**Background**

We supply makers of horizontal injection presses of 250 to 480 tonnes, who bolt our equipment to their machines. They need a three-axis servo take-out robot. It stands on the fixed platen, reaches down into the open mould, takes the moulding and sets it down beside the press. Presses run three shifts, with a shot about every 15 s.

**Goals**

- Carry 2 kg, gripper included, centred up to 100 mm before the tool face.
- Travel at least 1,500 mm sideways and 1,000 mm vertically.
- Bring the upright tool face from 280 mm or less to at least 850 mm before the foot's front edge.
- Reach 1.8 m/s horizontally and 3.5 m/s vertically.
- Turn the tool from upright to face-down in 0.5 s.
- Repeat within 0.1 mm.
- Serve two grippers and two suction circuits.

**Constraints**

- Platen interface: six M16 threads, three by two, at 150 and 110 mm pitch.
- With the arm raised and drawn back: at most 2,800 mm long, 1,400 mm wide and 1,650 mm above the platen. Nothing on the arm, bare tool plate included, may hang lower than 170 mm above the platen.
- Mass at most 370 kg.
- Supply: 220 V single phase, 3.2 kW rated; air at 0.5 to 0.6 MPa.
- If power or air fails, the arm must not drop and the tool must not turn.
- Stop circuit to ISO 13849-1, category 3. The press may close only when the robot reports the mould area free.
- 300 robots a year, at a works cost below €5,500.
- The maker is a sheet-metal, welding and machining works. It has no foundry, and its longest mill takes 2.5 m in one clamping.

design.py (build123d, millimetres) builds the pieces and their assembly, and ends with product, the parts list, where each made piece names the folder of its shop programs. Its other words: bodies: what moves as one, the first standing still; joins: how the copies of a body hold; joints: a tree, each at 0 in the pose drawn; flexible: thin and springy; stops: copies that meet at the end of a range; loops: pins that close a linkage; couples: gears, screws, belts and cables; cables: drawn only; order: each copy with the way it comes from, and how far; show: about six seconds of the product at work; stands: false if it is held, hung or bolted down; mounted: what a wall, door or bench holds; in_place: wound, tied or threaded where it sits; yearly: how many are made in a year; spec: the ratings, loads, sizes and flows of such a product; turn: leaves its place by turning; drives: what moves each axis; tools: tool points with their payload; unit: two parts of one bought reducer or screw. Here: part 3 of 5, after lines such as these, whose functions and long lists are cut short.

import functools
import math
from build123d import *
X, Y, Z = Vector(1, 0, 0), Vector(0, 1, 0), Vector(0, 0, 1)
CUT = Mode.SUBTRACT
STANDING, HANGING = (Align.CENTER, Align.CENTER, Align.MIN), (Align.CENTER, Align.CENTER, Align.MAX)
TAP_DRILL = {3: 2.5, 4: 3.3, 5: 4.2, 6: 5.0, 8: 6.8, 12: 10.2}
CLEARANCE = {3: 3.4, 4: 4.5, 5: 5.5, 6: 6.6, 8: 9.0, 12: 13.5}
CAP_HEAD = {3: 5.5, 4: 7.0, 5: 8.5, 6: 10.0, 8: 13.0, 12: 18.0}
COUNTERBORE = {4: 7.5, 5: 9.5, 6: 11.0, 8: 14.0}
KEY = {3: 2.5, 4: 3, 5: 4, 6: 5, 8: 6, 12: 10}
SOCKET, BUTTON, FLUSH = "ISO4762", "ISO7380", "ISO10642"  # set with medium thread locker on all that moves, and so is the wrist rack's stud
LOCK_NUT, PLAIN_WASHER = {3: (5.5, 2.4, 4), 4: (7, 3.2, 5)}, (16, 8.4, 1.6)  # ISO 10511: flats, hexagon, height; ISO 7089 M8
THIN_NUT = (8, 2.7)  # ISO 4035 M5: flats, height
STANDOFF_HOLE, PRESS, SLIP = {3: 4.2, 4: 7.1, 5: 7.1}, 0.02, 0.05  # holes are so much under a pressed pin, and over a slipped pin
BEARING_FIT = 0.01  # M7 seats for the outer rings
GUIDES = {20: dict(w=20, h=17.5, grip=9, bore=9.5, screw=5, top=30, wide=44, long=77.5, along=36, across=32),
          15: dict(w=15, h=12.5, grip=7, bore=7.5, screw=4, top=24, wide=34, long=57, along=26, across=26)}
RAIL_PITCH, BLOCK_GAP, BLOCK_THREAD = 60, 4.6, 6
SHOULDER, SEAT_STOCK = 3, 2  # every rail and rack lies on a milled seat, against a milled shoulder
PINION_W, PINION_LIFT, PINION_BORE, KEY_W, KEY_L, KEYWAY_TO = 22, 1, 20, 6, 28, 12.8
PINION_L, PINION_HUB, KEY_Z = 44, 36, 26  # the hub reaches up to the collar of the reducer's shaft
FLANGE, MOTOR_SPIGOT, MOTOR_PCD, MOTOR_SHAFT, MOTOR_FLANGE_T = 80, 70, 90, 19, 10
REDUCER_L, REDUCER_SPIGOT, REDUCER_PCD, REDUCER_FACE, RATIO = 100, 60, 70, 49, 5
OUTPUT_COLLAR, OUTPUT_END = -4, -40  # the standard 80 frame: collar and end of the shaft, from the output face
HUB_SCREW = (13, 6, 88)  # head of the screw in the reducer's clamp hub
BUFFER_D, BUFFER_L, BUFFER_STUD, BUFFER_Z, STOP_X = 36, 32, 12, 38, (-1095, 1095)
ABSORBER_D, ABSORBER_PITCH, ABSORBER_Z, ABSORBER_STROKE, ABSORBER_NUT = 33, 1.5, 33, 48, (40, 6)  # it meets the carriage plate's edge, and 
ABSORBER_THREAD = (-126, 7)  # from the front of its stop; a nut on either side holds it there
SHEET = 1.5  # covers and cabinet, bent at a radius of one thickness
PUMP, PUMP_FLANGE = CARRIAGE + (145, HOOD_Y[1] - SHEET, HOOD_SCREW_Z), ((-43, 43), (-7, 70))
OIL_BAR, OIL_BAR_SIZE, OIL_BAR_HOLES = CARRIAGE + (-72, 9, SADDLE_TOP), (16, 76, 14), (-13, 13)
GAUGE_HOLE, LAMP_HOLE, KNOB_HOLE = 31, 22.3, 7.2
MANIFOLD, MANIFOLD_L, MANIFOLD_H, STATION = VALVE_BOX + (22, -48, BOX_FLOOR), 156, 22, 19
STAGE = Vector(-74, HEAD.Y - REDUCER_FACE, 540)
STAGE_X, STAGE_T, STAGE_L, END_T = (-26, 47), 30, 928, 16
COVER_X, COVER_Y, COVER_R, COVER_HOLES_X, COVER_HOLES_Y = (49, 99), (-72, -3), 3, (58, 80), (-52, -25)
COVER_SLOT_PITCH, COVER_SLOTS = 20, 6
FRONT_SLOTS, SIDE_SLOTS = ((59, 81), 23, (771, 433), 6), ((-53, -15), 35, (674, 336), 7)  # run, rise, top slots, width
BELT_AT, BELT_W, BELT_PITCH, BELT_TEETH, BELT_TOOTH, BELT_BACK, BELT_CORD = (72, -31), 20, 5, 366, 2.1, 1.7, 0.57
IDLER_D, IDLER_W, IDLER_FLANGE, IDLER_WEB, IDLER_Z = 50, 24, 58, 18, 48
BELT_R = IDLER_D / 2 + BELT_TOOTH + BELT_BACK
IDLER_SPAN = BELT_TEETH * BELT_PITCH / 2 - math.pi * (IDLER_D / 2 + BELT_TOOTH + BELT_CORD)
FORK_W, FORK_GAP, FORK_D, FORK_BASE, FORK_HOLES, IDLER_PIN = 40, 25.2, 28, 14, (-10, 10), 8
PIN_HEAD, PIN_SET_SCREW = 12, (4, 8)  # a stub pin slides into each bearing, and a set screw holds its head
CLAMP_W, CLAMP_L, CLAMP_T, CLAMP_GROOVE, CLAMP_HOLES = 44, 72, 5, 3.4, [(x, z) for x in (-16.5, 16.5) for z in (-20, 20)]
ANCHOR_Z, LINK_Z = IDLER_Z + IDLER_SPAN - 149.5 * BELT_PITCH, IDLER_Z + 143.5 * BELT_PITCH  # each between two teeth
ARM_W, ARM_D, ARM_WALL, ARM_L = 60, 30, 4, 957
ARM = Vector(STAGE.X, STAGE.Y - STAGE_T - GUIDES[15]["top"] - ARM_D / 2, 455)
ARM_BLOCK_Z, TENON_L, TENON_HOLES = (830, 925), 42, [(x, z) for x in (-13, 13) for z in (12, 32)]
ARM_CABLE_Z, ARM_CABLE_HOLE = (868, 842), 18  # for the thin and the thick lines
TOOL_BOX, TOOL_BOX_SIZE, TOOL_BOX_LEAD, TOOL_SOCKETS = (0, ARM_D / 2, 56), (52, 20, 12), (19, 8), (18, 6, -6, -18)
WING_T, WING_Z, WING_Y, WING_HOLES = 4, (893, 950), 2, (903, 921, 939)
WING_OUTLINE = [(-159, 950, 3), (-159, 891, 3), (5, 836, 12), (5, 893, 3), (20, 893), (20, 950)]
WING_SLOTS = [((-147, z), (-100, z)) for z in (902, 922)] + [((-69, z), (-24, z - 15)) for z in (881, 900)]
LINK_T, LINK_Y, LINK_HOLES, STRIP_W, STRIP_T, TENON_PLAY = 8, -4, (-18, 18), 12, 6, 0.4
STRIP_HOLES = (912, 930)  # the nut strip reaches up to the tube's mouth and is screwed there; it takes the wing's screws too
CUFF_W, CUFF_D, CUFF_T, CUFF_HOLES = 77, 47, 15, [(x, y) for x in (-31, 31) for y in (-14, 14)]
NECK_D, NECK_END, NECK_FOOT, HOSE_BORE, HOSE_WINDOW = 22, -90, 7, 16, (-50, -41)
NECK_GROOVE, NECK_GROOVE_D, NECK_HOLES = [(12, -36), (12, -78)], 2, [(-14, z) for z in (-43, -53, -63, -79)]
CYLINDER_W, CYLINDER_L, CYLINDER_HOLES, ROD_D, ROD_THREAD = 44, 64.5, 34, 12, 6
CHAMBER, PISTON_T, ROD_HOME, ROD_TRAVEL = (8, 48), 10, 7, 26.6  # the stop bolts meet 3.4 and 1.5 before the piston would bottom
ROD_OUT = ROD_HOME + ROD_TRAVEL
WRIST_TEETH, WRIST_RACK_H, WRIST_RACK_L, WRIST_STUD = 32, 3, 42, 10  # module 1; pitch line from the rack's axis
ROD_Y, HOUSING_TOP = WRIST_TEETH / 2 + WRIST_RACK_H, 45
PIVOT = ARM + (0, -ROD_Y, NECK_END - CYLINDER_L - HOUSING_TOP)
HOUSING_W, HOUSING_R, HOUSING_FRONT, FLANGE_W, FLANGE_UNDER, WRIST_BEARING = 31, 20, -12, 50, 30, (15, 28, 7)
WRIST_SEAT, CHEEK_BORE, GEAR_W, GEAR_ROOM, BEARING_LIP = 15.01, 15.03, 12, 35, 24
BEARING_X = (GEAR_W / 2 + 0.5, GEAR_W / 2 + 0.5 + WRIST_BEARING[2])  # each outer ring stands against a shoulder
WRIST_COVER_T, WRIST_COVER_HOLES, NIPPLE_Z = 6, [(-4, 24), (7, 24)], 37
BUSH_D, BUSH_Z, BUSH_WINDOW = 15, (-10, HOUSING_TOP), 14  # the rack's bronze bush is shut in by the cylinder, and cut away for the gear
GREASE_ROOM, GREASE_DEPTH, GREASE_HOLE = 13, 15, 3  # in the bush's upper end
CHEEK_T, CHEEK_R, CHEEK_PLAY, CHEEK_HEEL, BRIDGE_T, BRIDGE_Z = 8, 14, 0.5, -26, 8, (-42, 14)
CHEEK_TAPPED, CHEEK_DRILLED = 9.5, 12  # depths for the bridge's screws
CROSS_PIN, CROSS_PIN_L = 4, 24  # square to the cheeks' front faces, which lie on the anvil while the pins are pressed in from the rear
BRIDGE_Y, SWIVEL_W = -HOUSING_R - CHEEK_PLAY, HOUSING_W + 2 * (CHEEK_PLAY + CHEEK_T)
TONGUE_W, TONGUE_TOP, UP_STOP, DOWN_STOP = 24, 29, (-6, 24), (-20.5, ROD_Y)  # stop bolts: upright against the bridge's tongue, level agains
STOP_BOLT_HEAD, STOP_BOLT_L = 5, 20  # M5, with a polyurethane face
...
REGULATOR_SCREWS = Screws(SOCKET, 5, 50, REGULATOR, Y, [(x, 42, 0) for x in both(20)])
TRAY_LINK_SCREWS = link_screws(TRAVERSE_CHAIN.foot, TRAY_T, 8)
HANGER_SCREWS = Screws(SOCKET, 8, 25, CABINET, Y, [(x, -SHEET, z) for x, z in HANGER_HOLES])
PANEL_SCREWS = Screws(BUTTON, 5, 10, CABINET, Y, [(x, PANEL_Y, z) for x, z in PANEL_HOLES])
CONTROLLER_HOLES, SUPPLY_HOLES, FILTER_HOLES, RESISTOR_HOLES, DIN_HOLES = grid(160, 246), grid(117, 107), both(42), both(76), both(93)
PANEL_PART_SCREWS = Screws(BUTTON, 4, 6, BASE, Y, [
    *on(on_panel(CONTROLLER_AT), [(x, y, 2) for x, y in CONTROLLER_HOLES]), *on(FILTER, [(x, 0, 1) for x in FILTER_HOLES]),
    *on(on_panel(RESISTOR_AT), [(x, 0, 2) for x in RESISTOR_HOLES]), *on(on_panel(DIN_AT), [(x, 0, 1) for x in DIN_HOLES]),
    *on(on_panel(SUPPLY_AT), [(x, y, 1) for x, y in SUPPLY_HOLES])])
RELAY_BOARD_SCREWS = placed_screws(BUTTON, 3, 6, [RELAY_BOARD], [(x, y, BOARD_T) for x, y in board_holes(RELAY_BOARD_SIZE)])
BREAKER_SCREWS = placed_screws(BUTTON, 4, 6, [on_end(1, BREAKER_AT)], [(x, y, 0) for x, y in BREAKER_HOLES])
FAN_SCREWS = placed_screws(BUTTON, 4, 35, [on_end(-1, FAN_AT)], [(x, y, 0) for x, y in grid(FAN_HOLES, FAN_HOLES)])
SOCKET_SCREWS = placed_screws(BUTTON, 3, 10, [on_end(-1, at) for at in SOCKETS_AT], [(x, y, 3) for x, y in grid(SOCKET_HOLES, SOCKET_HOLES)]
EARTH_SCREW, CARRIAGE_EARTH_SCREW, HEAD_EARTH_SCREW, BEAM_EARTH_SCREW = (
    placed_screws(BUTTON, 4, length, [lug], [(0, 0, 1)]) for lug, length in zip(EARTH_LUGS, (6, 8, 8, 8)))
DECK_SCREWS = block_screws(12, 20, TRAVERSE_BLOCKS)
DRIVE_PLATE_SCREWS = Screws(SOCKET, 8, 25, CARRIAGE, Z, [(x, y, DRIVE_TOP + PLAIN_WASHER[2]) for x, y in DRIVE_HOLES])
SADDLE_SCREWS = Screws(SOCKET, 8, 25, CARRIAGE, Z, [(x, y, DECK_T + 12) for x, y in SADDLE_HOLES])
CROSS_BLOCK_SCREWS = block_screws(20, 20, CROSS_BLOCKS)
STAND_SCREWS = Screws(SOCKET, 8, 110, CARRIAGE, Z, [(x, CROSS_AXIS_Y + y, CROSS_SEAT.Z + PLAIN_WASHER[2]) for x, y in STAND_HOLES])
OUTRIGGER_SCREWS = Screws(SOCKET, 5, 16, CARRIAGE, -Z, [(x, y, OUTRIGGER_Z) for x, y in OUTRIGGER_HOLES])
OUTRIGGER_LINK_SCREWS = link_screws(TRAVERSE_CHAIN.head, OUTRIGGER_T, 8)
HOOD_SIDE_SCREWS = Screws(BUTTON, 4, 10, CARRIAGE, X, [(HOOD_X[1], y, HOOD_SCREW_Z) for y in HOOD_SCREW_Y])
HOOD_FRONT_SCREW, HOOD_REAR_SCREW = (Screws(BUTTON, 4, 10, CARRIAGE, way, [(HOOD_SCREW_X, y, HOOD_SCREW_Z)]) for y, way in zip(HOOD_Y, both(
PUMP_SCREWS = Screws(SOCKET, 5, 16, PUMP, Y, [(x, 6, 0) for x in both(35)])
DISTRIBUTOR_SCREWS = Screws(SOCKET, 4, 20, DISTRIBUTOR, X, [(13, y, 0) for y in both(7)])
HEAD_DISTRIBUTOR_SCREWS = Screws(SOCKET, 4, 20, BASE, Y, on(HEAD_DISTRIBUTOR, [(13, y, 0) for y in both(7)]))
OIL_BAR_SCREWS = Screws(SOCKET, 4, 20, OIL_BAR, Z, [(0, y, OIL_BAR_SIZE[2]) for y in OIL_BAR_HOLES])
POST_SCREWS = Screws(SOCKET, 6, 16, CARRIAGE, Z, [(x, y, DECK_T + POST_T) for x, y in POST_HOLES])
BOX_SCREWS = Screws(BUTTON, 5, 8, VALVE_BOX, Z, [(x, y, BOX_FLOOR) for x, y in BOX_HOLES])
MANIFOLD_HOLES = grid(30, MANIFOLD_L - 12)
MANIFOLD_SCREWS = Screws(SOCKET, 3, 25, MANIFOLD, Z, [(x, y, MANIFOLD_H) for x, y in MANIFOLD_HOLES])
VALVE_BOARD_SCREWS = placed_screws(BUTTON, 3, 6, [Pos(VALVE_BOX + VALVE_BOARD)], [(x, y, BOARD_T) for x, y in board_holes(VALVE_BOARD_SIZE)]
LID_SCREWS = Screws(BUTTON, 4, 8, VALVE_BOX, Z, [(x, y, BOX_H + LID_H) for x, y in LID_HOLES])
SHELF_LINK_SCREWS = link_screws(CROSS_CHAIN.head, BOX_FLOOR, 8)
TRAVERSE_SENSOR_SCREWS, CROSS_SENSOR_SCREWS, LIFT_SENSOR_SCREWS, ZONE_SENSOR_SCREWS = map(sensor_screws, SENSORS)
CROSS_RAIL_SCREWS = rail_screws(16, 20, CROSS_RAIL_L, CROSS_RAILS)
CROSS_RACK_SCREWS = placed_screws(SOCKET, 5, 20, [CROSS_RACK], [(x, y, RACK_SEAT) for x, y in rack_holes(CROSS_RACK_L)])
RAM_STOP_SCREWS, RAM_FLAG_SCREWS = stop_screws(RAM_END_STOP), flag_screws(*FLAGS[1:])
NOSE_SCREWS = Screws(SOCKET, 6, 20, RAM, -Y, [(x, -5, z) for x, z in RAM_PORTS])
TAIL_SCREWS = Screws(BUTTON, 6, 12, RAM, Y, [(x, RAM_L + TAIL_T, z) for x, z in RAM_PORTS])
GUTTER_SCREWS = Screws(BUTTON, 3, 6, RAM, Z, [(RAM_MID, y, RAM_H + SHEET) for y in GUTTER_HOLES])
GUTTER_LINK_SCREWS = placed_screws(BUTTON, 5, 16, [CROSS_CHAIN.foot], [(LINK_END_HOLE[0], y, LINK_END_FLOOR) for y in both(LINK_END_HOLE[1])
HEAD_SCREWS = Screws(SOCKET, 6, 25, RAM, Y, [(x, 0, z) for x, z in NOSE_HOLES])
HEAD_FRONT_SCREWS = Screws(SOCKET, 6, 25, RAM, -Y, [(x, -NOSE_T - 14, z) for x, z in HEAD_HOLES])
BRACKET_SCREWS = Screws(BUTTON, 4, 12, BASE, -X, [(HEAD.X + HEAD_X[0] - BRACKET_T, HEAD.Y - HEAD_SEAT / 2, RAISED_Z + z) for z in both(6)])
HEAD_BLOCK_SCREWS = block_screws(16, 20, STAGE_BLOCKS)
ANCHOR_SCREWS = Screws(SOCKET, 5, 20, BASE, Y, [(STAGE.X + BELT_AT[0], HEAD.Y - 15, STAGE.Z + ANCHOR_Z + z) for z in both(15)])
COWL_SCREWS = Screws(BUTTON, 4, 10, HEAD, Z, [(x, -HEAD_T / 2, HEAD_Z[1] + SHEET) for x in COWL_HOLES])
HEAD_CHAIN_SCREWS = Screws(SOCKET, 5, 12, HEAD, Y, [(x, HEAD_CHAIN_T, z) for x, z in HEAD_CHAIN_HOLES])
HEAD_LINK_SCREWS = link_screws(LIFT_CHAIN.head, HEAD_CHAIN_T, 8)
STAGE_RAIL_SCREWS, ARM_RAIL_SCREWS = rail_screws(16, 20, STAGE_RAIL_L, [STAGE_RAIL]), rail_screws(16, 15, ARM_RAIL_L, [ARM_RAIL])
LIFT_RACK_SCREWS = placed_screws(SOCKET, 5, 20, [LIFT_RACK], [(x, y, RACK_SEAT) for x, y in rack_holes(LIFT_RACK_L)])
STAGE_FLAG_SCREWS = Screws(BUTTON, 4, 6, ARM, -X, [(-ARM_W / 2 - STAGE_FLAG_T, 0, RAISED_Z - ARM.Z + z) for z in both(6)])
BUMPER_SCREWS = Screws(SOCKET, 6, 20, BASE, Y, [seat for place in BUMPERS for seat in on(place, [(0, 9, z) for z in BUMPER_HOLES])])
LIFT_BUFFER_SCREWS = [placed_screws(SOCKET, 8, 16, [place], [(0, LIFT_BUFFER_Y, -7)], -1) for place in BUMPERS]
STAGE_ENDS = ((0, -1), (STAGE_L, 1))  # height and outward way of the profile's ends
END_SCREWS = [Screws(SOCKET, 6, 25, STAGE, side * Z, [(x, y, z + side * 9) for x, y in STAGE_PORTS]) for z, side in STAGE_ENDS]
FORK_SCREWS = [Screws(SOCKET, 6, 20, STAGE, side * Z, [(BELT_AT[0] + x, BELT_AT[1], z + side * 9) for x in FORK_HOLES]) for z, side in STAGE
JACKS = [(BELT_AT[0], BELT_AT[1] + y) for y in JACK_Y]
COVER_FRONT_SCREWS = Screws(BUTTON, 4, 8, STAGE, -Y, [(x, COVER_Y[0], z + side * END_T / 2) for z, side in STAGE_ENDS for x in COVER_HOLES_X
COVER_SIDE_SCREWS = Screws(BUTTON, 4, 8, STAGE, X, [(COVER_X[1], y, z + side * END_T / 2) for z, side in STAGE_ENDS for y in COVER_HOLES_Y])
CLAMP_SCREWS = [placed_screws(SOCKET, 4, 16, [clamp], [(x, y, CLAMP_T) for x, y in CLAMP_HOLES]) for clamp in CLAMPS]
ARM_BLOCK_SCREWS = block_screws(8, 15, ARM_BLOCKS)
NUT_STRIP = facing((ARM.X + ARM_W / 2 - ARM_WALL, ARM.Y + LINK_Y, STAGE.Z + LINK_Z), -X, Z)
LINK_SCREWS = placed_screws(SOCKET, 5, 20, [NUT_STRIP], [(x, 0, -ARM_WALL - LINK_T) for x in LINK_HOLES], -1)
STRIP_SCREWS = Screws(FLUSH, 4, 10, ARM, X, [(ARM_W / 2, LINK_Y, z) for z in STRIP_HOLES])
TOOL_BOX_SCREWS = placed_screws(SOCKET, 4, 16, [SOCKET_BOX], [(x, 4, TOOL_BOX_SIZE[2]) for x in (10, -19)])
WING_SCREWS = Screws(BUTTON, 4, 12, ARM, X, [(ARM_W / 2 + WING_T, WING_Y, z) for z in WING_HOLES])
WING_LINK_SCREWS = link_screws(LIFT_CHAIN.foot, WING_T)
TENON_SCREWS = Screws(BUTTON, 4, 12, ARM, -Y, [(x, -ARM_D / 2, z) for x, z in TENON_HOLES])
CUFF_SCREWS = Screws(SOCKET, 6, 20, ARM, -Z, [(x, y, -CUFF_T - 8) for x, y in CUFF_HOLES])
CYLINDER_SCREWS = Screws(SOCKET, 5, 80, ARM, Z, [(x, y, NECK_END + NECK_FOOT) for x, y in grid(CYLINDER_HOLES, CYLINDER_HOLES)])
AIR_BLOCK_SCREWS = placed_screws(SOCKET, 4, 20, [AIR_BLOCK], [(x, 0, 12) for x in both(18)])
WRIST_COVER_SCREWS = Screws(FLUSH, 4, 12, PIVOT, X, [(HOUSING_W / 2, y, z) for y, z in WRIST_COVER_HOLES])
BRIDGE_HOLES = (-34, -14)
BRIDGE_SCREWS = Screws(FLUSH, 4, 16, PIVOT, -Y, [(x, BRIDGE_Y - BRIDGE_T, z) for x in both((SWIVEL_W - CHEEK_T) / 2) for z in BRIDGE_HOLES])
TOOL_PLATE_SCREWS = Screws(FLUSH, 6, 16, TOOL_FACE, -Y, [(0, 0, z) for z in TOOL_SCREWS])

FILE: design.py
def stage_end(k):
    """A plate on one end of the first stage: it carries an idler fork and the cover."""
    z, side = STAGE_ENDS[k]
    span, left, right, front = tuple(sorted((z, z + side * END_T))), STAGE_X[0] - 2, COVER_X[1] - SHEET, COVER_Y[0] + SHEET
    with BuildPart() as plate:
        face = -STAGE_T - SEAT_STOCK
        pad(Z, span, [(left, 0, 3), (left, face, 3), (COVER_X[0], face, 7), (COVER_X[0], front, 3), (right, front, 4), (right, 0, 3)])
        if side > 0:
            rounds(Z, span, 6, JACKS, CUT)
        clearance(STAGE, END_SCREWS[k], FORK_SCREWS[k], sunk=True)
        tapped(STAGE, COVER_FRONT_SCREWS, COVER_SIDE_SCREWS)
    return plate.part


def make_stage_foot():
    return stage_end(0)


def make_stage_cap():
    return stage_end(1)


PIN_SCREW_X = both((FORK_W + FORK_GAP) / 4)


def make_idler_fork():
    with BuildPart() as fork:
        pad(X, both(FORK_W / 2), [(-FORK_D / 2, 0), (FORK_D / 2, 0), (FORK_D / 2, IDLER_Z + 11, 8), (-FORK_D / 2, IDLER_Z + 11, 8)])
        block(both(FORK_GAP / 2), both(FORK_D), (FORK_BASE, 2 * IDLER_Z), CUT)
        rounds(X, both(FORK_W / 2), PIN_HEAD, [(0, IDLER_Z)], CUT)
        rounds(Y, (0, FORK_D / 2), PIN_SET_SCREW[0], [(x, IDLER_Z) for x in PIN_SCREW_X], CUT)
        rounds(Z, (0, FORK_BASE - 1), 6, [(x, 0) for x in FORK_HOLES], CUT)
        rounds(Z, (0, FORK_BASE + 2), TAP_DRILL[6], [(x, 0) for x in FORK_HOLES], CUT)
    return fork.part


def idler_pin_profile():
    """(radius, z) from the journal's tip down; its shoulder, at z = 0, bears on the bearing's inner ring."""
    journal, head, end = (IDLER_PIN - 0.01) / 2, (PIN_HEAD - PRESS) / 2, (IDLER_W - FORK_W) / 2
    return [(journal - 0.5, 7), (journal, 6.5), (journal, 0), (head - 0.3, 0), (head, -0.3), (head, end + 0.5), (head - 0.5, end)]


def make_idler_pin():
    profile = idler_pin_profile()
    with BuildPart() as pin:
        turned([(0, profile[0][1]), *profile, (0, profile[-1][1])])
    return pin.part


def idler_profile():
    """Half of the idler, from its middle: (radius, z) of the outside and of the bore for a 608 bearing."""
    half, groove, seat = IDLER_W / 2, BELT_W / 2 + 0.5, (22 - BEARING_FIT) / 2
    return ([(IDLER_D / 2, 0), (IDLER_D / 2, groove), (IDLER_FLANGE / 2, groove), (IDLER_FLANGE / 2, half)],
            [(seat + 0.5, half), (seat, half - 0.5), (seat, half - 7), (IDLER_WEB / 2, half - 7), (IDLER_WEB / 2, 0)])


def make_idler():
    outside, bore = idler_profile()
    with BuildPart() as idler:
        turned(outside + bore)
        mirror(about=Plane.XY)
    return idler.part


def make_arm_cover():
    (left, right), (front, rear) = COVER_X, COVER_Y
    with BuildPart() as cover:
        folded(Z, (-END_T, STAGE_L + END_T), [(left, front), (right, front, COVER_R), (right, rear)], SHEET)
        for axis, wall, (run, rise, tops, width) in ((Y, (front, front + SHEET), FRONT_SLOTS), (X, (right - SHEET, right), SIDE_SLOTS)):
            starts = [top - k * COVER_SLOT_PITCH for top in tops for k in range(COVER_SLOTS)]
            slots(axis, wall, width, [((run[0], z), (run[1], z + rise)) for z in starts])
        clearance(STAGE, COVER_FRONT_SCREWS, COVER_SIDE_SCREWS)
    return cover.part


def make_second_stage():
    length = (0, ARM_L)
    with BuildPart() as tube:
        pad(Z, length, corners(both(ARM_W / 2), both(ARM_D / 2), ARM_WALL + 1))
        pad(Z, length, corners(both(ARM_W / 2 - ARM_WALL), both(ARM_D / 2 - ARM_WALL), 1), CUT)
        rounds(Y, (-ARM_D / 2, 0), COUNTERBORE[4], [(seat.X - ARM.X, seat.Z - ARM.Z) for seat in ARM_BLOCK_SCREWS.seats], CUT)
        rounds(X, (-ARM_W / 2, 0), ARM_CABLE_HOLE, [(0, z) for z in ARM_CABLE_Z], CUT)  # hoses and wires go in here
        rounds(Y, (0, ARM_D / 2), TOOL_BOX_LEAD[1] + 0.5, [(-TOOL_BOX_LEAD[0], TOOL_BOX[2])], CUT)
        clearance(ARM, ARM_BLOCK_SCREWS, TENON_SCREWS, LINK_SCREWS, STRIP_SCREWS, WING_SCREWS)
        tapped(ARM, STAGE_FLAG_SCREWS, TOOL_BOX_SCREWS, through=2)
    return tube.part


def make_belt_link():
    side, jaw, z = ARM_W / 2, STAGE.Y + BELT_AT[1] - BELT_R - ARM.Y, STAGE.Z + LINK_Z - ARM.Z
    tip = BELT_AT[0] + CLAMP_W / 2
    with BuildPart() as link:
        block((side, side + LINK_T), (-12, jaw), (z - CLAMP_L / 2, z + CLAMP_L / 2))
        block((side, tip), (jaw - LINK_T, jaw), (z - CLAMP_L / 2, z + CLAMP_L / 2))
        clearance(ARM, LINK_SCREWS)
        tapped(ARM, CLAMP_SCREWS[1], through=3)
    return link.part


def make_nut_strip():
    rise = NUT_STRIP.position.Z - ARM.Z
    with BuildPart() as strip:
        pad(Z, (0, STRIP_T), corners((LINK_HOLES[0] - STRIP_W / 2 - 2, ARM_L - rise), (-STRIP_W / 2, WING_Y - LINK_Y + 5), 2))
        rounds(Z, (0, STRIP_T), 5, [(x, 0) for x in LINK_HOLES], CUT)
        rounds(Z, (0, STRIP_T), 4, [(z - rise, 0) for z in STRIP_HOLES] + [(z - rise, WING_Y - LINK_Y) for z in WING_HOLES], CUT)
    return strip.part


def make_chain_wing():
    front, side = -ARM_D / 2 - WING_T, ARM_W / 2 + WING_T
    face = (front, front + WING_T)
    with BuildPart() as wing:
        pad(Y, face, WING_OUTLINE)
        folded(Z, WING_Z, [(0, front), (side, front), (side, 12)], WING_T)
        slots(Y, face, 6, WING_SLOTS)
        clearance(ARM, WING_SCREWS, WING_LINK_SCREWS)
    return wing.part


# =====================================================================================================================
# Wrist
# =====================================================================================================================

def make_arm_cuff():
    inside = ARM_D / 2 - ARM_WALL  # the screws draw the tenon against the tube's front wall
    with BuildPart() as cuff:
        pad(Z, (-CUFF_T, 0), corners(both(CUFF_W / 2), both(CUFF_D / 2), 2))
        pad(Z, (0, TENON_L), corners(both(ARM_W / 2 - ARM_WALL - TENON_PLAY), (-inside, inside - TENON_PLAY), 3))
        rounds(Z, (-CUFF_T, TENON_L), HOSE_BORE, mode=CUT)
        tapped(ARM, CUFF_SCREWS, through=4)
        tapped(ARM, TENON_SCREWS)
    return cuff.part


def make_wrist_neck():
    top = (-2 * CUFF_T, -CUFF_T)
    with BuildPart() as neck:
        pad(Z, top, corners(both(CUFF_W / 2), both(CUFF_D / 2), 2))
        block(both(CYLINDER_W / 2), both(NECK_D / 2), (NECK_END, top[0]))
        block(both(CYLINDER_W / 2), both(CYLINDER_W / 2), (NECK_END, NECK_END + NECK_FOOT))
        rounds(Z, (HOSE_WINDOW[1], top[1]), HOSE_BORE, mode=CUT)
        slots(Y, (-HOSE_BORE / 2 - 0.5, NECK_D), HOSE_BORE + 3, [[(0, z) for z in HOSE_WINDOW]])  # the tubes come out here
        slots(Y, (-NECK_D / 2, NECK_GROOVE_D - NECK_D / 2), 7, [NECK_GROOVE])
        for d, depth in ((3, 6), (TAP_DRILL[3], 8)):  # for the clips of the tool's leads
            rounds(Y, (-NECK_D / 2, depth - NECK_D / 2), d, NECK_HOLES, CUT)
        rounds(Z, top, COUNTERBORE[5], grid(CYLINDER_HOLES, CYLINDER_HOLES), CUT)
        clearance(ARM, CUFF_SCREWS, sunk=True)
        clearance(ARM, CYLINDER_SCREWS)
        tapped(ARM, AIR_BLOCK_SCREWS)
    return neck.part


def housing_outline(top):
    """(y, z) corners of the housing's side, from the flange's underside round the gear, and then those above it."""
    back = ROD_Y + ROD_D - 1
    return [(HOUSING_FRONT, FLANGE_UNDER), (HOUSING_FRONT, 18, 8.5), (-HOUSING_R, 8, 8), (-HOUSING_R, -HOUSING_R, HOUSING_R), (back, -HOUSING_R, 5), (back, 8, 12),
            (ROD_Y + CYLINDER_W / 2, FLANGE_UNDER), *top]


COVER_SPLIT = HOUSING_W / 2 - WRIST_COVER_T


def make_wrist_housing():
    """The shaft goes in from +x with both its bearings, and the cover closes that side."""
    (front, rear), (inner, outer), length = (ROD_Y + y for y in both(CYLINDER_W / 2)), BEARING_X, both(FLANGE_W)
    with BuildPart() as housing:
        pad(X, both(FLANGE_W / 2), housing_outline([(rear, HOUSING_TOP), (front, HOUSING_TOP), (HOUSING_FRONT, FLANGE_UNDER + 3)]))
        for x in ((-FLANGE_W, -HOUSING_W / 2), (COVER_SPLIT, FLANGE_W)):  # room for the cheeks and the cover
            block(x, length, (-HOUSING_R, FLANGE_UNDER), CUT)
        for d, floor in ((GEAR_ROOM, -inner), (WRIST_BEARING[1], -outer), (BEARING_LIP, -FLANGE_W)):
            rounds(X, (floor, COVER_SPLIT), d, mode=CUT)
        with Locations(facing((-inner, 0, 0), X, Y)):  # lead-in
            Cone(WRIST_BEARING[1] / 2, WRIST_BEARING[1] / 2 + 0.5, 0.5, align=HANGING, mode=CUT)
        rounds(Z, (BUSH_Z[0], HOUSING_TOP), BUSH_D, [(0, ROD_Y)], CUT)
        rounds(Z, (-HOUSING_R, BUSH_Z[0]), ROD_D + 0.5, [(0, ROD_Y)], CUT)
        rounds(Y, (ROD_Y, rear), 6, [(0, NIPPLE_Z)], CUT)
        for d, reach in ((5, 3), (TAP_DRILL[5], 5.5)):
            rounds(Y, (HOUSING_FRONT, HOUSING_FRONT + STOP_BOLT_L - 3 + reach), d, [UP_STOP], CUT)
        rounds(Z, (FLANGE_UNDER, HOUSING_TOP), 5, [DOWN_STOP], CUT)
        tapped(PIVOT, CYLINDER_SCREWS, WRIST_COVER_SCREWS)
    return housing.part


def make_wrist_cover():
    inner, outer = BEARING_X
    with BuildPart() as cover:
        pad(X, (COVER_SPLIT, HOUSING_W / 2), housing_outline([]))
        block(both(HOUSING_W), both(FLANGE_W), (FLANGE_UNDER - 0.3, FLANGE_UNDER), CUT)
        rounds(X, (inner, COVER_SPLIT), GEAR_ROOM - PRESS)  # its spigot
        rounds(X, (inner, outer), WRIST_BEARING[1], mode=CUT)
        with Locations(facing((inner, 0, 0), -X, Y)):  # lead-in
            Cone(WRIST_BEARING[1] / 2, WRIST_BEARING[1] / 2 + 0.5, 0.5, align=HANGING, mode=CUT)
        rounds(X, (outer, HOUSING_W / 2), BEARING_LIP, mode=CUT)
        clearance(PIVOT, WRIST_COVER_SCREWS)
    return cover.part


BUSH_FLAT = GEAR_ROOM / 2 + 0.1 - ROD_Y


def rack_bush_profile():
    """(radius, z) of its outside, from the top down."""
    r, (low, high) = (BUSH_D + PRESS) / 2, BUSH_Z
    return [(r, high), (r, low + 0.5), (r - 0.5, low)]


def make_rack_bush():
    bore, (low, high) = (ROD_D + SLIP) / 2, BUSH_Z
    with BuildPart() as bush:
        turned([*rack_bush_profile(), (bore, low), (bore, high)])
        with Locations((0, 0, high)):
            Hole(GREASE_ROOM / 2, GREASE_DEPTH)
        rounds(Y, (0, BUSH_D), GREASE_HOLE, [(0, NIPPLE_Z)], CUT)
        block(both(BUSH_D), (-BUSH_D, BUSH_FLAT), (low, BUSH_WINDOW), CUT)
    return bush.part


WRIST_RACK_Z = HOUSING_TOP - ROD_OUT  # the rack's shoulder over the pivot
WRIST_GAPS = [k * math.pi - WRIST_RACK_Z for k in range(-9, 3)]


def wrist_rack_profile():
    """(radius, z) from the stud's tip down; the stud ends in a relief."""
    stud, neck, r = ROD_THREAD / 2, ROD_THREAD / 2 - 0.7, ROD_D / 2
    return [(stud - 0.6, WRIST_STUD), (stud, WRIST_STUD - 0.6), (stud, 2), (neck, 2), (neck, 0), (r, 0), (r, 0.5 - WRIST_RACK_L), (r - 0.5, -WRIST_RACK_L)]


def make_wrist_rack():
    teeth = [(-y, z) for centre in WRIST_GAPS for z, y in tooth_gap(1, centre, WRIST_RACK_H)]
    with BuildPart() as bar:
        turned([(0, WRIST_STUD), *wrist_rack_profile(), (0, -WRIST_RACK_L)])
        pad(X, both(ROD_D), [(-ROD_D, -WRIST_RACK_L), (-WRIST_RACK_H - 1, -WRIST_RACK_L), *teeth, (-WRIST_RACK_H - 1, 0), (-ROD_D, 0)], CUT)
    return bar.part


def wrist_shaft_profile():
    """(radius, z) of one half, from the gear's face outward: shoulder, bearing seat, lead-in."""
    seat, end = WRIST_SEAT / 2, SWIVEL_W / 2
    return [(9, GEAR_W / 2), (9, GEAR_W / 2 + 0.5), (seat, GEAR_W / 2 + 0.5), (seat, end - 0.5), (seat - 0.5, end)]


def make_wrist_shaft():
    half = wrist_shaft_profile()
    with BuildPart() as shaft:
        extrude(gear_outline(1, WRIST_TEETH, backlash=0.08), amount=GEAR_W / 2, both=True)
        turned([(0, SWIVEL_W / 2), *half[::-1], *[(r, -z) for r, z in half], (0, -SWIVEL_W / 2)])
        rounds(Y, both(CHEEK_R), CROSS_PIN - PRESS, [(0, z) for z in both((SWIVEL_W - CHEEK_T) / 2)], CUT)
    return shaft.part


def make_wrist_cheek():
    span = (0, CHEEK_T)
    with BuildPart() as cheek:
        pad(X, span, [(BRIDGE_Y, CHEEK_R), (BRIDGE_Y, BRIDGE_Z[0]), (-3, BRIDGE_Z[0], 3), (CHEEK_R, CHEEK_HEEL, 4), (CHEEK_R, CHEEK_R, 10)])
        rounds(X, span, CHEEK_BORE, mode=CUT)
        lead_in(cheek, CHEEK_BORE)
        rounds(Y, (BRIDGE_Y, CHEEK_R), CROSS_PIN, [(CHEEK_T / 2, 0)], CUT)
        for d, depth in ((4, CHEEK_TAPPED), (TAP_DRILL[4], CHEEK_DRILLED)):
            rounds(Y, (BRIDGE_Y, BRIDGE_Y + depth), d, [(CHEEK_T / 2, z) for z in BRIDGE_HOLES], CUT)
    return cheek.part


def make_wrist_bridge():
    with BuildPart() as bridge:
        half = [(SWIVEL_W / 2 + 2, BRIDGE_Z[0], 2), (SWIVEL_W / 2 + 2, BRIDGE_Z[1], 2), (TONGUE_W / 2, BRIDGE_Z[1], 6.5), (TONGUE_W / 2, TONGUE_TOP, 2)]
        pad(Y, (BRIDGE_Y - BRIDGE_T, BRIDGE_Y), half + [(-x, z, r) for x, z, r in half[::-1]])
        clearance(PIVOT, BRIDGE_SCREWS)
        tapped(PIVOT, TOOL_PLATE_SCREWS)
    return bridge.part


def make_tool_plate():
    span = (0, TOOL_T)
    with BuildPart() as plate:
        block(both(TOOL_W / 2), span, both(TOOL_W / 2))
        chamfer(plate.edges().filter_by(Axis.Y), TOOL_CORNER)
        rounds(Y, span, 6, TOOL_M6, CUT)
        rounds(Y, span, 5, TOOL_M5, CUT)
        clearance(TOOL_FACE, TOOL_PLATE_SCREWS)
    return plate.part


# =====================================================================================================================
# Bought pieces
# =====================================================================================================================

@functools.cache
def make_screw(standard, d, length):
    r = d / 2
    head = {SOCKET: [(CAP_HEAD[d] / 2, 0), (CAP_HEAD[d] / 2, 0.9 * d), (CAP_HEAD[d] / 2 - 0.08 * d, d)],
            BUTTON: [(rim := {3: 2.85, 4: 3.8, 5: 4.75, 6: 5.25}.get(d, r), 0), (rim, 0.08 * d), (0.75 * rim, 0.36 * d), (0.42 * d, 0.55 * d)],
            FLUSH: [(1.12 * d, 0)]}[standard]
    top, key = head[-1][1], KEY[d] * (1 if standard == SOCKET else 0.8)
    with BuildPart() as screw:
        turned([(0, -length), (0.8 * r, -length), (r, 0.12 * d - length), (r, -0.62 * d if standard == FLUSH else 0), *head, (0, top)])
        with BuildSketch(Plane.XY.offset(top)):
            RegularPolygon(key / 2, 6, major_radius=False)
        extrude(amount=-(0.55 if standard == SOCKET else 0.33) * d, mode=CUT)
    return screw.part

def screws_of(standard, d, length):
    return [place * make_screw(standard, d, length) for pattern in Screws.kinds[standard, d, length] for place in pattern.places()]


def make_sleeve(outside, bore, length):
    """A spacer, shim, standoff or bearing ring, standing on z = 0."""
    with BuildPart() as sleeve:
        Cylinder(outside / 2, length, align=STANDING)
        Hole(bore / 2)
    return sleeve.part


def make_lock_nut(d):
    flats, hexagon, height = LOCK_NUT[d]
    with BuildPart() as nut:
        with BuildSketch():
            RegularPolygon(flats / 2, 6, major_radius=False)
        extrude(amount=hexagon)
        turned([(0, hexagon), (0.47 * flats, hexagon), (0.47 * flats, height - 0.4), (0.4 * flats, height), (0, height)])
        Hole(d / 2)
    return nut.part


def make_thin_nut():
    with BuildPart() as nut:
        with BuildSketch():
            RegularPolygon(THIN_NUT[0] / 2, 6, major_radius=False)
        extrude(amount=THIN_NUT[1])
        Hole(2.5)
    return nut.part


def make_stop_bolt():
    with BuildPart() as bolt:
        with BuildSketch():
            RegularPolygon(THIN_NUT[0] / 2, 6, major_radius=False)
        extrude(amount=STOP_BOLT_HEAD - 1.5)
        rounds(Z, (0, STOP_BOLT_HEAD), 7)
        rounds(Z, (-STOP_BOLT_L, 0), 5)
    return bolt.part


def make_grease_nipple():
    with BuildPart() as nipple:  # DIN 71412 A, M6
        with BuildSketch():
            RegularPolygon(3.5, 6, major_radius=False)
        extrude(amount=3)
        turned([(0, -5), (3, -5), (3, 3), (2.4, 4), (2.4, 6), (3.25, 7.5), (3.25, 8.5), (2, 10), (0, 10)])
        Hole(1)
    return nipple.part


def make_set_screw(d, length):
    with BuildPart() as screw:
        Cylinder(d / 2, length, align=HANGING)
        chamfer(screw.edges().sort_by(Axis.Z)[0], 0.1 * d)
        with BuildSketch():
            RegularPolygon(d / 4, 6, major_radius=False)
        extrude(amount=-d, mode=CUT)
    return screw.part


def make_weld_stud():
    with BuildPart() as stud:  # ISO 13918 PT, M4 x 10
        turned([(0, 0), (2.75, 0), (2.75, 1), (1.77, 1), (1.77, 2), (2, 2), (2, 9.6), (1.6, 10), (0, 10)])
    return stud.part


def make_dowel(d, length):
    with BuildPart() as dowel:
        Cylinder(d / 2, length, align=STANDING)
        chamfer(dowel.edges().filter_by(GeomType.CIRCLE), 0.1 * d)
    return dowel.part


def rail_section(size, play=0.0):
    w, h = GUIDES[size]["w"] / 2 + play, GUIDES[size]["h"]
    waist = w - 0.135 * size
    half = [(w, -play), (w, 0.45 * h), (waist, 0.58 * h), (waist, 0.68 * h), (w, 0.8 * h), (w, 0.95 * h + play), (w - 0.05 * h, h + play)]
    return half + [(-y, z) for y, z in half[::-1]]


def make_rail(size, length):
    guide = GUIDES[size]
    with BuildPart() as rail:
        pad(X, both(length / 2), rail_section(size))
        with Locations(*[(x, 0, guide["h"]) for x in row(length, RAIL_PITCH)]):
            CounterBoreHole(CLEARANCE[guide["screw"]] / 2, guide["bore"] / 2, guide["h"] - guide["grip"])
    return rail.part


OIL_PORT = 6  # under a block's top face


@functools.cache
def make_ball_block(size):
    guide = GUIDES[size]
    with BuildPart() as slider:
        block(both(0.325 * guide["long"]), both(guide["wide"] / 2), (BLOCK_GAP, guide["top"]))
        block(both(guide["long"] / 2), both(guide["wide"] / 2 - 0.6), (BLOCK_GAP, guide["top"] - 1.2))  # end caps with wipers
        pad(X, both(guide["long"]), rail_section(size, 0.1), CUT)
        rounds(Z, (guide["top"] - BLOCK_THREAD, guide["top"]), guide["screw"], block_holes(size), CUT)
        side, port = guide["wide"] / 2, guide["top"] - OIL_PORT
        for y in ((-side, 1.2 - side), (side - 1.2, side)):  # plugged oil ports in the end caps' sides
            rounds(Y, y, 4, [(x, port) for x in both(0.4 * guide["long"])], CUT)
        if size == 15:  # these have an angled grease nipple instead of an oil tube
            rounds(X, (guide["long"] / 2, guide["long"] / 2 + 7), 6, [(0, port)])
            rounds(Y, (0, 10), 4, [(guide["long"] / 2 + 4, port)])
    return slider.part


def make_buffer(d, length, stud=True):
    with BuildPart() as buffer:
        Cylinder(d / 2, length, align=STANDING)
        fillet(buffer.edges().sort_by(Axis.Z)[-1], d / 7)
        rounds(Z, (length - 8, length), d / 3, mode=CUT)
        rounds(Z, (-BUFFER_STUD, 0), 8) if stud else rounds(Z, (0, BUFFER_STUD), 8, mode=CUT)
    return buffer.part


def make_shock_absorber():
    """The front of its stop is on z = 0; it goes in from behind."""
    (rear, front), r = ABSORBER_THREAD, ABSORBER_D / 2
    head = front + ABSORBER_STROKE
    with BuildPart() as absorber:
        turned([(0, rear), (r, rear), (r, front), (5, front), (5, head), (12.5, head), (12.5, head + 8), (0, head + 8)])
    return absorber.part


def make_servo(size):
    """Its flange is on z = 0; the power and encoder plugs face +y."""
    body, cap, cap_w = size
    half, notch = FLANGE / 2, 25
    quarter = [(half, -notch), (half, notch), (notch + 1, notch + 1), (notch, half)]
    outline = [p for u, v in ((1, 0), (0, 1), (-1, 0), (0, -1)) for p in [(x * u - y * v, x * v + y * u) for x, y in quarter[:3]]]
    with BuildPart() as motor:
        pad(Z, (0, MOTOR_FLANGE_T), corners(both(half), both(half), 4))
        pad(Z, (MOTOR_FLANGE_T, body + cap), outline)
        if cap_w < FLANGE - 4:
            block(both(half), both(half), (body, body + cap), CUT)
            pad(Z, (body, body + cap), corners(both(cap_w / 2), both(cap_w / 2), 10))
        chamfer(motor.faces().sort_by(Axis.Z)[-1].edges(), 3)
        with BuildSketch(Plane.XY.offset(body - 1)):  # the seam under the encoder's cap
            Rectangle(2 * FLANGE, 2 * FLANGE)
            Polygon(*[(0.98 * x, 0.98 * y) for x, y in outline], align=None, mode=CUT)
        extrude(amount=1, mode=CUT)
        with Locations((0, 0, MOTOR_FLANGE_T + 6)):  # cooling grooves
            with PolarLocations(half, 3, start_angle=180, angular_range=270):
                with GridLocations(1, 11, 1, 4):
                    Box(3, 3, body - MOTOR_FLANGE_T - 12, align=STANDING, mode=CUT)
        block(both(14), (half - 1, half + 12), (body - 34, body - 8))
        block(both(11), (cap_w / 2 - 1, half + 8), (body + 2, body + 18))
        rounds(Z, (-3, 0), MOTOR_SPIGOT - 0.04)
        rounds(Z, (0, MOTOR_FLANGE_T), CLEARANCE[6], circle_of_four(MOTOR_PCD), CUT)
        turned([(0, -3), (9.55, -3), (9.55, 15), (20.3, 15), (20.3, 80), (9.55, 80), (9.55, 92), (0, 92)], CUT)
    return motor.part


def make_servo_rotor():
    with BuildPart() as rotor:
        r = MOTOR_SHAFT / 2
        turned([(0, -33), (r - 1, -33), (r, -32), (r, 15.1), (20, 15.1), (20, 79.9), (r, 79.9), (r, 91), (0, 91)])
    return rotor.part


def make_reducer():
    """Its output face is on z = 0 and the servo sits on top."""
    half = FLANGE / 2
    with BuildPart() as case:
        turned([(0, -3), (REDUCER_SPIGOT / 2 - 0.5, -3), (REDUCER_SPIGOT / 2 - 0.02, -2.5), (REDUCER_SPIGOT / 2 - 0.02, 0), (half, 0), (half, 57), (37, 57), (37, REDUCER_L), (0, REDUCER_L)])
        for span in ((42, 57), (REDUCER_L - 14, REDUCER_L)):
            pad(Z, span, corners(both(half), both(half), 5))
        turned([(0, -3), (12.55, -3), (12.55, 25), (28.3, 25), (28.3, 50), (6.05, 50), (6.05, 58), (22, 58), (22, 96.5), (MOTOR_SPIGOT / 2, 96.5), (MOTOR_SPIGOT / 2, REDUCER_L), (0, REDUCER_L)], CUT)
        rounds(Z, (0, 13), 6, circle_of_four(REDUCER_PCD), CUT)
        rounds(Z, (REDUCER_L - 14, REDUCER_L), 6, circle_of_four(MOTOR_PCD), CUT)
        rounds(Y, (0, half), 10, [HUB_SCREW[::2]], CUT)
    return case.part


def make_reducer_output():
    end, seat = OUTPUT_END, OUTPUT_COLLAR
    with BuildPart() as shaft:
        r = PINION_BORE / 2 - 0.005
        turned([(3, end), (r - 0.5, end), (r, end + 0.5), (r, seat), (12.5, seat), (12.5, 25.1), (28, 25.1), (28, 49.9), (6.2, 49.9), (6.2, 34), (0, 34), (0, end + 16), (3, end + 16)])
        slots(X, (PINION_BORE / 2 - 3.5, PINION_BORE / 2), KEY_W, [[(0, seat - PINION_L + KEY_Z + z) for z in both((KEY_L - KEY_W) / 2)]])
    return shaft.part


def make_reducer_input():
    """The sun shaft with its slit clamp hub."""
    x, y, z = HUB_SCREW
    with BuildPart() as hub:
        turned([(0, 35), (6, 35), (6, 58.1), (19, 58.1), (19, 95), (MOTOR_SHAFT / 2, 95), (MOTOR_SHAFT / 2, 65), (0, 65)])
        block((0, 20), both(0.75), (z - 9, 95), CUT)
        rounds(Y, (y, 20), COUNTERBORE[5], [(x, z)], CUT)
        rounds(Y, (0, y), CLEARANCE[5], [(x, z)], CUT)
        rounds(Y, (-20, 0), 5, [(x, z)], CUT)
    return hub.part


def make_key():
    with BuildPart() as key:
        with BuildSketch(across(X, PINION_BORE / 2 - 3.5)):
            with Locations((0, KEY_Z)):
                SlotOverall(KEY_L, KEY_W, rotation=90)
        extrude(amount=KEY_W)
    return key.part


def make_belt():
    """It runs round idlers at x = 0 and x = IDLER_SPAN."""
    cord, play = IDLER_D / 2 + BELT_TOOTH + BELT_CORD, 0.4

    def point(s, r):
        half, s = divmod(s, IDLER_SPAN + math.pi * cord)
        turn = max(s - IDLER_SPAN, 0) / cord
        x, y = min(s, IDLER_SPAN) + (r + play * math.sin(turn)) * math.sin(turn), r * math.cos(turn)
        return (x, y) if half % 2 == 0 else (IDLER_SPAN - x, -y)

    tip, land = IDLER_D / 2, IDLER_D / 2 + BELT_TOOTH
    inside = [point(k * BELT_PITCH + u, r) for k in range(BELT_TEETH) for u, r in ((-1.6, land), (-0.8, tip + 0.03), (0.8, tip + 0.03), (1.6, land))]
    with BuildPart() as belt:
        with BuildSketch():
            with Locations((IDLER_SPAN / 2, 0)):
                SlotCenterToCenter(IDLER_SPAN + 2 * play, 2 * BELT_R)
            Polygon(*inside[::-1], align=None, mode=CUT)
        extrude(amount=BELT_W / 2, both=True)
    return belt.part


def link_sides(width, outline, joints, outer):
    """Both side plates. At each joint an outer link has an eye in its outer half, and the others have a pin on their inner half."""
    middle = width / 2 - CHAIN_SIDE / 2
    for start, tongue in ((middle, outer), (width / 2 - CHAIN_SIDE, not outer)):
        with BuildSketch(across(Z, start)) as plate:
            Polygon(*outline, align=None)
            with Locations(*joints):
                Circle(LINK_EYE) if tongue else Circle(LINK_EYE + LINK_PLAY, mode=CUT)
        extrude(plate.sketch, amount=CHAIN_SIDE / 2, dir=Z)
    rounds(Z, (middle, width / 2), LINK_PIN + LINK_PLAY, joints, CUT) if outer else rounds(Z, (middle, width / 2 - 1.5), LINK_PIN, joints)
    mirror(about=Plane.XY)


@functools.cache
def make_chain_link(link, outer):
    """Its joints are at the origin and along x. It butts straight at +y, and bends toward -y until the shoulders meet."""
    (width, pitch, bend), half, gap = link, LINK_H / 2, LINK_PLAY / 2
    back = gap + half * math.tan(math.radians(bend / 2))
    with BuildPart() as one:
        link_sides(width, [(gap, half), (gap, 0), (back, -half), (pitch - back, -half), (pitch - gap, 0), (pitch - gap, half)], [(0, 0), (pitch, 0)], outer)
        for bar, y in ((0.66, (half - 4.5, half - 2)), (0.45, (2 - half, 4.5 - half))):  # cross bars
            block((pitch * (1 - bar) / 2, pitch * (1 + bar) / 2), y, both(width / 2 - CHAIN_SIDE))
    return one.part


def links_of(chain, outer):
    return [place * make_chain_link(chain.link, outer) for place in chain.links[not outer::2]]


def make_end_link(link, hole=5):
    """Its pins are at the origin; its floor, at -y, is screwed down."""
    (width, _, bend), half, gap = link, CHAIN_H / 2, LINK_PLAY / 2
    back = gap + half * math.tan(math.radians(bend / 2))
    with BuildPart() as end:
        link_sides(width, [(gap, -half), (LINK_END, -half), (LINK_END, half), (back, half), (gap, 0)], [(0, 0)], False)
        block((gap, LINK_END), (-half, LINK_END_FLOOR - half), both(width / 2 - CHAIN_SIDE))
        rounds(Y, (-half, LINK_END_FLOOR - half), hole, [(LINK_END_HOLE[0], z) for z in both(LINK_END_HOLE[1])], CUT)
    return end.part


def make_cable_clamp(chain):
    """The slit rubber insert in an end link that takes the cables' pull."""
    half = CHAIN_H / 2 - LINK_END_FLOOR
    with BuildPart() as insert:
        block((0, RELIEF_T), both(half), both(chain.width / 2 - CHAIN_SIDE))
        for layer, lane, d in chain.cables:
            rounds(X, (0, RELIEF_T), d + 0.2, [(layer, lane)], CUT)
    return insert.part


def clamps_of(chain):
    head, foot = Pos(-chain.runs[0] - LINK_END, chain.radius), Pos(RELIEF_T - chain.runs[1] - LINK_END, -chain.radius) * Rot(0, 0, 180)
    return [chain.loop * place * make_cable_clamp(chain) for place in (head, foot)]


def make_proximity_switch():
    with BuildPart() as switch:
        pad(Y, both(SENSOR_W / 2), corners((SENSOR_FACE - SENSOR_L, SENSOR_FACE), (0, SENSOR_W), 1))
        rounds(X, (SENSOR_PLUG, SENSOR_FACE - SENSOR_L), 9, [(0, SENSOR_W / 2)])
        rounds(Z, (0, SENSOR_W), 3.2, [(0, y) for y in SENSOR_HOLES], CUT)
    return switch.part


def make_regulator():
    """Filter regulator: body, knob, gauge, bowl and drain; the origin is between its screws."""
    with BuildPart() as unit:
        pad(Z, (-52, 11), corners(both(27), (0, 42), 5))
        for d, span in ((34, (11, 62)), (28, (-76, -52)), (40, (-133, -76)), (10, (-156, -133))):
            rounds(Z, span, d, [(0, 21)])
        with Locations((0, 21, 16)):  # the knob's ribs
            with PolarLocations(17, 12):
                Box(2, 3, 46, align=STANDING, mode=CUT)
        with Locations((0, 21, -122)):  # sight slots in the bowl's guard
            with PolarLocations(20, 4, start_angle=45):
                Box(3, 5, 36, align=STANDING, mode=CUT)
        block(both(7), (35, 44), (-78, -56))  # the bowl's catch
        rounds(Y, (42, 54), 28, [(0, -28)])
        rounds(Y, (52, 54), 23, [(0, -28)], CUT)  # the gauge's dial and needle
        pad(Y, (52, 53), [(-2, -31), (7, -21), (-3.5, -29.5)])
        rounds(X, both(36), 15, [(21, -28)])
        rounds(Y, (0, 42), CLEARANCE[5], [(x, 0) for x in both(20)], CUT)
    return unit.part


PUMP_AXIS = (0, 62)  # the reservoir's axis, from the pump's flange


def make_pump_body():
    with BuildPart() as body:
        pad(Y, (0, 6), corners(*PUMP_FLANGE, 4))
        pad(X, both(24), [(6, -4), (100, -4, 5), (100, 73), (6, 73)])
        rounds(X, (24, 36), 17, [(45, 28), (82, 30), (62, 55)])  # outlets and relief valve
        rounds(Y, (100, 112), 14, [(0, 50), (0, 4)])
        rounds(Y, (0, 6), CLEARANCE[5], [(x, 0) for x in both(35)], CUT)
    return body.part


def make_pump_reservoir():
    with BuildPart() as reservoir:
        rounds(Z, (73, 207), 68, [PUMP_AXIS])
        rounds(Z, (76, 207), 62, [PUMP_AXIS], CUT)
    return reservoir.part


def make_pump_lid():
    with BuildPart() as lid:
        rounds(Z, (207, 221), 73, [PUMP_AXIS])
        rounds(Z, (221, 226), 30, [PUMP_AXIS])
        block((-16, -9), (90, 128), (207, 221))  # the handle's rest
    return lid.part


def make_pump_handle():
    with BuildPart() as handle:
        pad(X, both(8), [(112, -17, 4), (136, -17, 6), (136, 55, 10), (124, 85), (119, 245), (105, 245), (107, 85), (112, 65)])
        with Locations((0, 112, 240)):
            Cone(7, 13.5, 18, align=STANDING)
        rounds(Z, (258, 284), 27, [(0, 112)])
        fillet(handle.edges().filter_by(GeomType.CIRCLE).sort_by(Axis.Z)[-1], 5)
        rounds(X, both(11), 11, [(126, -3), (126, 51)])
    return handle.part


def make_oil_distributor():
    with BuildPart() as distributor:
        block((0, 13), both(19), (-16, 7))
        rounds(Z, (7, 30), 9, [(7.5, y) for y in (-13, 0, 13)])
        rounds(X, (0, 13), CLEARANCE[4], [(y, 0) for y in both(7)], CUT)
    return distributor.part


OIL_BAR_PORTS = {1: (-30, -21, 0, 21, 30), -1: (-30, -4, 6)}  # metered outlets on either side; the middle one on the right is the inlet


def make_oil_bar():
    width, length, height = OIL_BAR_SIZE
    with BuildPart() as bar:
        Box(*OIL_BAR_SIZE, align=STANDING)
        for side, ports in OIL_BAR_PORTS.items():
            rounds(X, sorted((0, side * (width / 2 + 4))), 7, [(y, height / 2) for y in ports])
        rounds(Z, (0, height), CLEARANCE[4], [(0, y) for y in OIL_BAR_HOLES], CUT)
    return bar.part


MANIFOLD_INLET, STATION_PORTS, STATION_TOP = (0, -72), (-19, -3), 60
STATIONS = [Pos(MANIFOLD + (0, y, 0)) for y in row(MANIFOLD_L, STATION, 15)]
PRESSURE_SWITCHES = [*on(STATIONS[6], [(STATION_PORTS[1], 0, STATION_TOP)]), MANIFOLD + (0, -MANIFOLD_INLET[1], MANIFOLD_H)]  # second suction circuit; supply


def make_manifold():
    with BuildPart() as manifold:
        block(both(22), both(MANIFOLD_L / 2), (0, MANIFOLD_H))
        rounds(Z, (0, MANIFOLD_H), CLEARANCE[3], MANIFOLD_HOLES, CUT)
        rounds(Z, (MANIFOLD_H, 34), 11.5, [MANIFOLD_INLET])
    return manifold.part


def make_station(coil):
    """A valve with its coil, or a vacuum ejector with its silencer, on the manifold."""
    with BuildPart() as station:
        block((-28, 8), both(9), (MANIFOLD_H, 49))
        block((8, 28), both(8), (23, 56)) if coil else rounds(X, (8, 28), 15, [(0, 36)])
        rounds(Z, (49, STATION_TOP), 11, [(x, 0) for x in STATION_PORTS])
    return station.part


def make_pressure_switch():
    """It plugs into a port of the valve terminal."""
    with BuildPart() as switch:
        pad(Z, (0, 24), corners(both(5), both(5), 1))
    return switch.part


def make_panel_part(front, barrel):
    """A round panel unit: (diameter, length) before the panel, and of the threaded barrel behind it."""
    with BuildPart() as unit:
        Cylinder(front[0] / 2, front[1], align=STANDING)
        fillet(unit.edges().sort_by(Axis.Z)[-1], 0.12 * front[0])
        Cylinder(barrel[0] / 2, barrel[1], align=HANGING)
    return unit.part


def make_vacuum_switch():
    with BuildPart() as switch:
        pad(Z, (0, 6), corners(both(18), both(17), 2))
        block(both(GAUGE_HOLE / 2 - 0.1), both(GAUGE_HOLE / 2 - 0.1), (-28, 0))
        pad(Y, both(6), [(-15, -SHEET), (-GAUGE_HOLE / 2 - 0.5, -SHEET), (-15, -8), (15, -8), (GAUGE_HOLE / 2 + 0.5, -SHEET)])  # its clips
        block(both(12), (-6, 11), (5, 6), CUT)  # its display
    return switch.part


CYLINDER_PORTS, PORT_DEPTH, REEDS = (9, CYLINDER_L - 9), 5.5, ((-6, 3), (6, 28))


def make_cylinder():
    half = CYLINDER_W / 2
    with BuildPart() as body:
        pad(Z, (0, CYLINDER_L), corners(both(half), both(half), 4))
        with PolarLocations(half, 3, start_angle=0, angular_range=270):  # grooves for the reed switches
            with Locations((0, -6, 0), (0, 6, 0)):
                Box(8, 5, CYLINDER_L, align=STANDING, mode=CUT)
        rounds(Z, (0, CYLINDER_L), 5.3, grid(CYLINDER_HOLES, CYLINDER_HOLES), CUT)
        rounds(Z, CHAMBER, 32, mode=CUT)
        rounds(Z, (CHAMBER[1], CYLINDER_L), ROD_D + 0.1, mode=CUT)
        rounds(Y, (-half, PORT_DEPTH - half), 9.73, [(0, z) for z in CYLINDER_PORTS], CUT)  # G1/8
    return body.part


def make_cylinder_rod():
    piston, end = CHAMBER[0] + ROD_TRAVEL, CYLINDER_L + ROD_OUT
    with BuildPart() as rod:
        rounds(Z, (piston, piston + PISTON_T), 31.9)
        rounds(Z, (piston, end), ROD_D)
        rounds(Z, (end - WRIST_STUD - 2, end), ROD_THREAD, mode=CUT)
    return rod.part


def make_throttle():
    with BuildPart() as throttle:
        turned([(0, -5), (4.865, -5), (4.865, 0), (7, 0), (7, 16), (3.5, 16), (3.5, 22), (0, 22)])
        rounds(X, (0, 18), 11, [(0, 9)])
    return throttle.part


def make_reed_switch():
    with BuildPart() as reed:
        block((-4, 0), both(2.5), (0, 22))
    return reed.part


TOOL_PORTS = ((-11, 4), (11, 4), (-3.8, 6), (3.8, 6))  # place and tube: two for grippers, two for suction


def make_air_block():
    """Four push-in outlets for the tool."""
    with BuildPart() as outlets:
        block(both(22), both(7), (0, 12))
        for x, d in TOOL_PORTS:
            rounds(Z, (12, 18), d + 1.5, [(x, 0)])
        rounds(Z, (0, 12), CLEARANCE[4], [(x, 0) for x in both(18)], CUT)
    return outlets.part


def make_socket_box():
    """Four M8 sockets, which face down: two for the reed switches and two for the grippers' switches. Its cable leaves through its back."""
    width, height, depth = TOOL_BOX_SIZE
    with BuildPart() as box:
        pad(Z, (0, depth), corners(both(width / 2), both(height / 2), 2))
        rounds(Y, (-height / 2 - 10, 0), 9, [(x, depth / 2) for x in TOOL_SOCKETS])
        rounds(Z, (-2, 0), TOOL_BOX_LEAD[1], [(TOOL_BOX_LEAD[0], 0)])
        rounds(Z, (0, depth), CLEARANCE[4], [tuple((SOCKET_BOX.inverse() * Pos(seat)).position)[:2] for seat in TOOL_BOX_SCREWS.seats], CUT)
    return box.part


DRIVE_COLUMNS, PLUG_ROWS, PLUG_TOP = (-66, -22, 22, 66), (-75, -10, 60), 164  # three drives and the controller; supply, encoder and motor plugs


def make_controller():
    with BuildPart() as unit:
        block(both(100), both(130), (0, 2))
        block(both(100), both(115), (2, 150))
        with Locations((0, 0, 8)):  # heat sink
            with GridLocations(9, 1, 20, 1):
                Box(5, 230, 32, align=STANDING, mode=CUT)
        for x in DRIVE_COLUMNS:
            for y, size in zip(PLUG_ROWS, (44, 30, 50)):
                block((x - 8, x + 8), (y - size / 2, y + size / 2), (150, PLUG_TOP))
        rounds(Z, (0, 2), CLEARANCE[4], CONTROLLER_HOLES, CUT)
    return unit.part


def make_power_supply():
    with BuildPart() as supply:
        Box(159, 97, 30, align=STANDING)
        block((-79.5, -62.5), both(36), (16, 30), CUT)  # the terminals' step
        for x in both(SUPPLY_HOLES[-1][0]):  # its two mounting straps
            pad(Z, (0, 1), corners((x - 8, x + 8), both(SUPPLY_HOLES[-1][1] + 5), 2))
        rounds(Z, (0, 1), CLEARANCE[4], SUPPLY_HOLES, CUT)
    return supply.part


def make_flanged_can(size, flange_t, holes):
    """A mains filter or a braking resistor."""
    with BuildPart() as can:
        pad(X, both(size[0] / 2), [(-size[1] / 2, 0), (size[1] / 2, 0), (size[1] / 2, size[2], 3), (-size[1] / 2, size[2], 3)])
        block(both(holes[1] + 7), both(size[1] / 2 - 4), (0, flange_t))
        rounds(Z, (0, flange_t), CLEARANCE[4], [(x, 0) for x in holes], CUT)
    return can.part


def make_din_rail():
    with BuildPart() as rail:  # EN 60715, 35 x 7.5
        half = [(13.5, 0), (13.5, 6.5), (17.5, 6.5), (17.5, 7.5), (12.5, 7.5), (12.5, 1)]
        pad(X, both(DIN_HOLES[1] + 7), half + [(-y, z) for y, z in half[::-1]])
        rounds(Z, (0, 1), CLEARANCE[4], [(x, 0) for x in DIN_HOLES], CUT)
    return rail.part


def make_rail_unit(width, steps):
    """A unit that snaps on the rail; steps are its (half height, depth) from the back to the front."""
    with BuildPart() as unit:
        for half, depth in steps:
            block(both(width / 2), both(half), (7.5, depth))
        for side in (-1, 1):
            pad(X, both(width / 2), [(side * y, z) for y, z in ((17.5, 7.5), (17.5, 6.5), (16.9, 6.5), (17.8, 4), (19, 4), (19, 7.5))])
    return unit.part


def make_breaker():
    with BuildPart() as breaker:
        block(both(22), both(41), (-62, -SHEET))
        block(both(BREAKER_WINDOW[0] / 2 - 0.5), both(BREAKER_WINDOW[1] / 2 - 0.5), (-SHEET, 12))
        block(both(17), (8, 14), (12, 19))
        rounds(Z, (-9, 0), 4, BREAKER_HOLES, CUT)
    return breaker.part
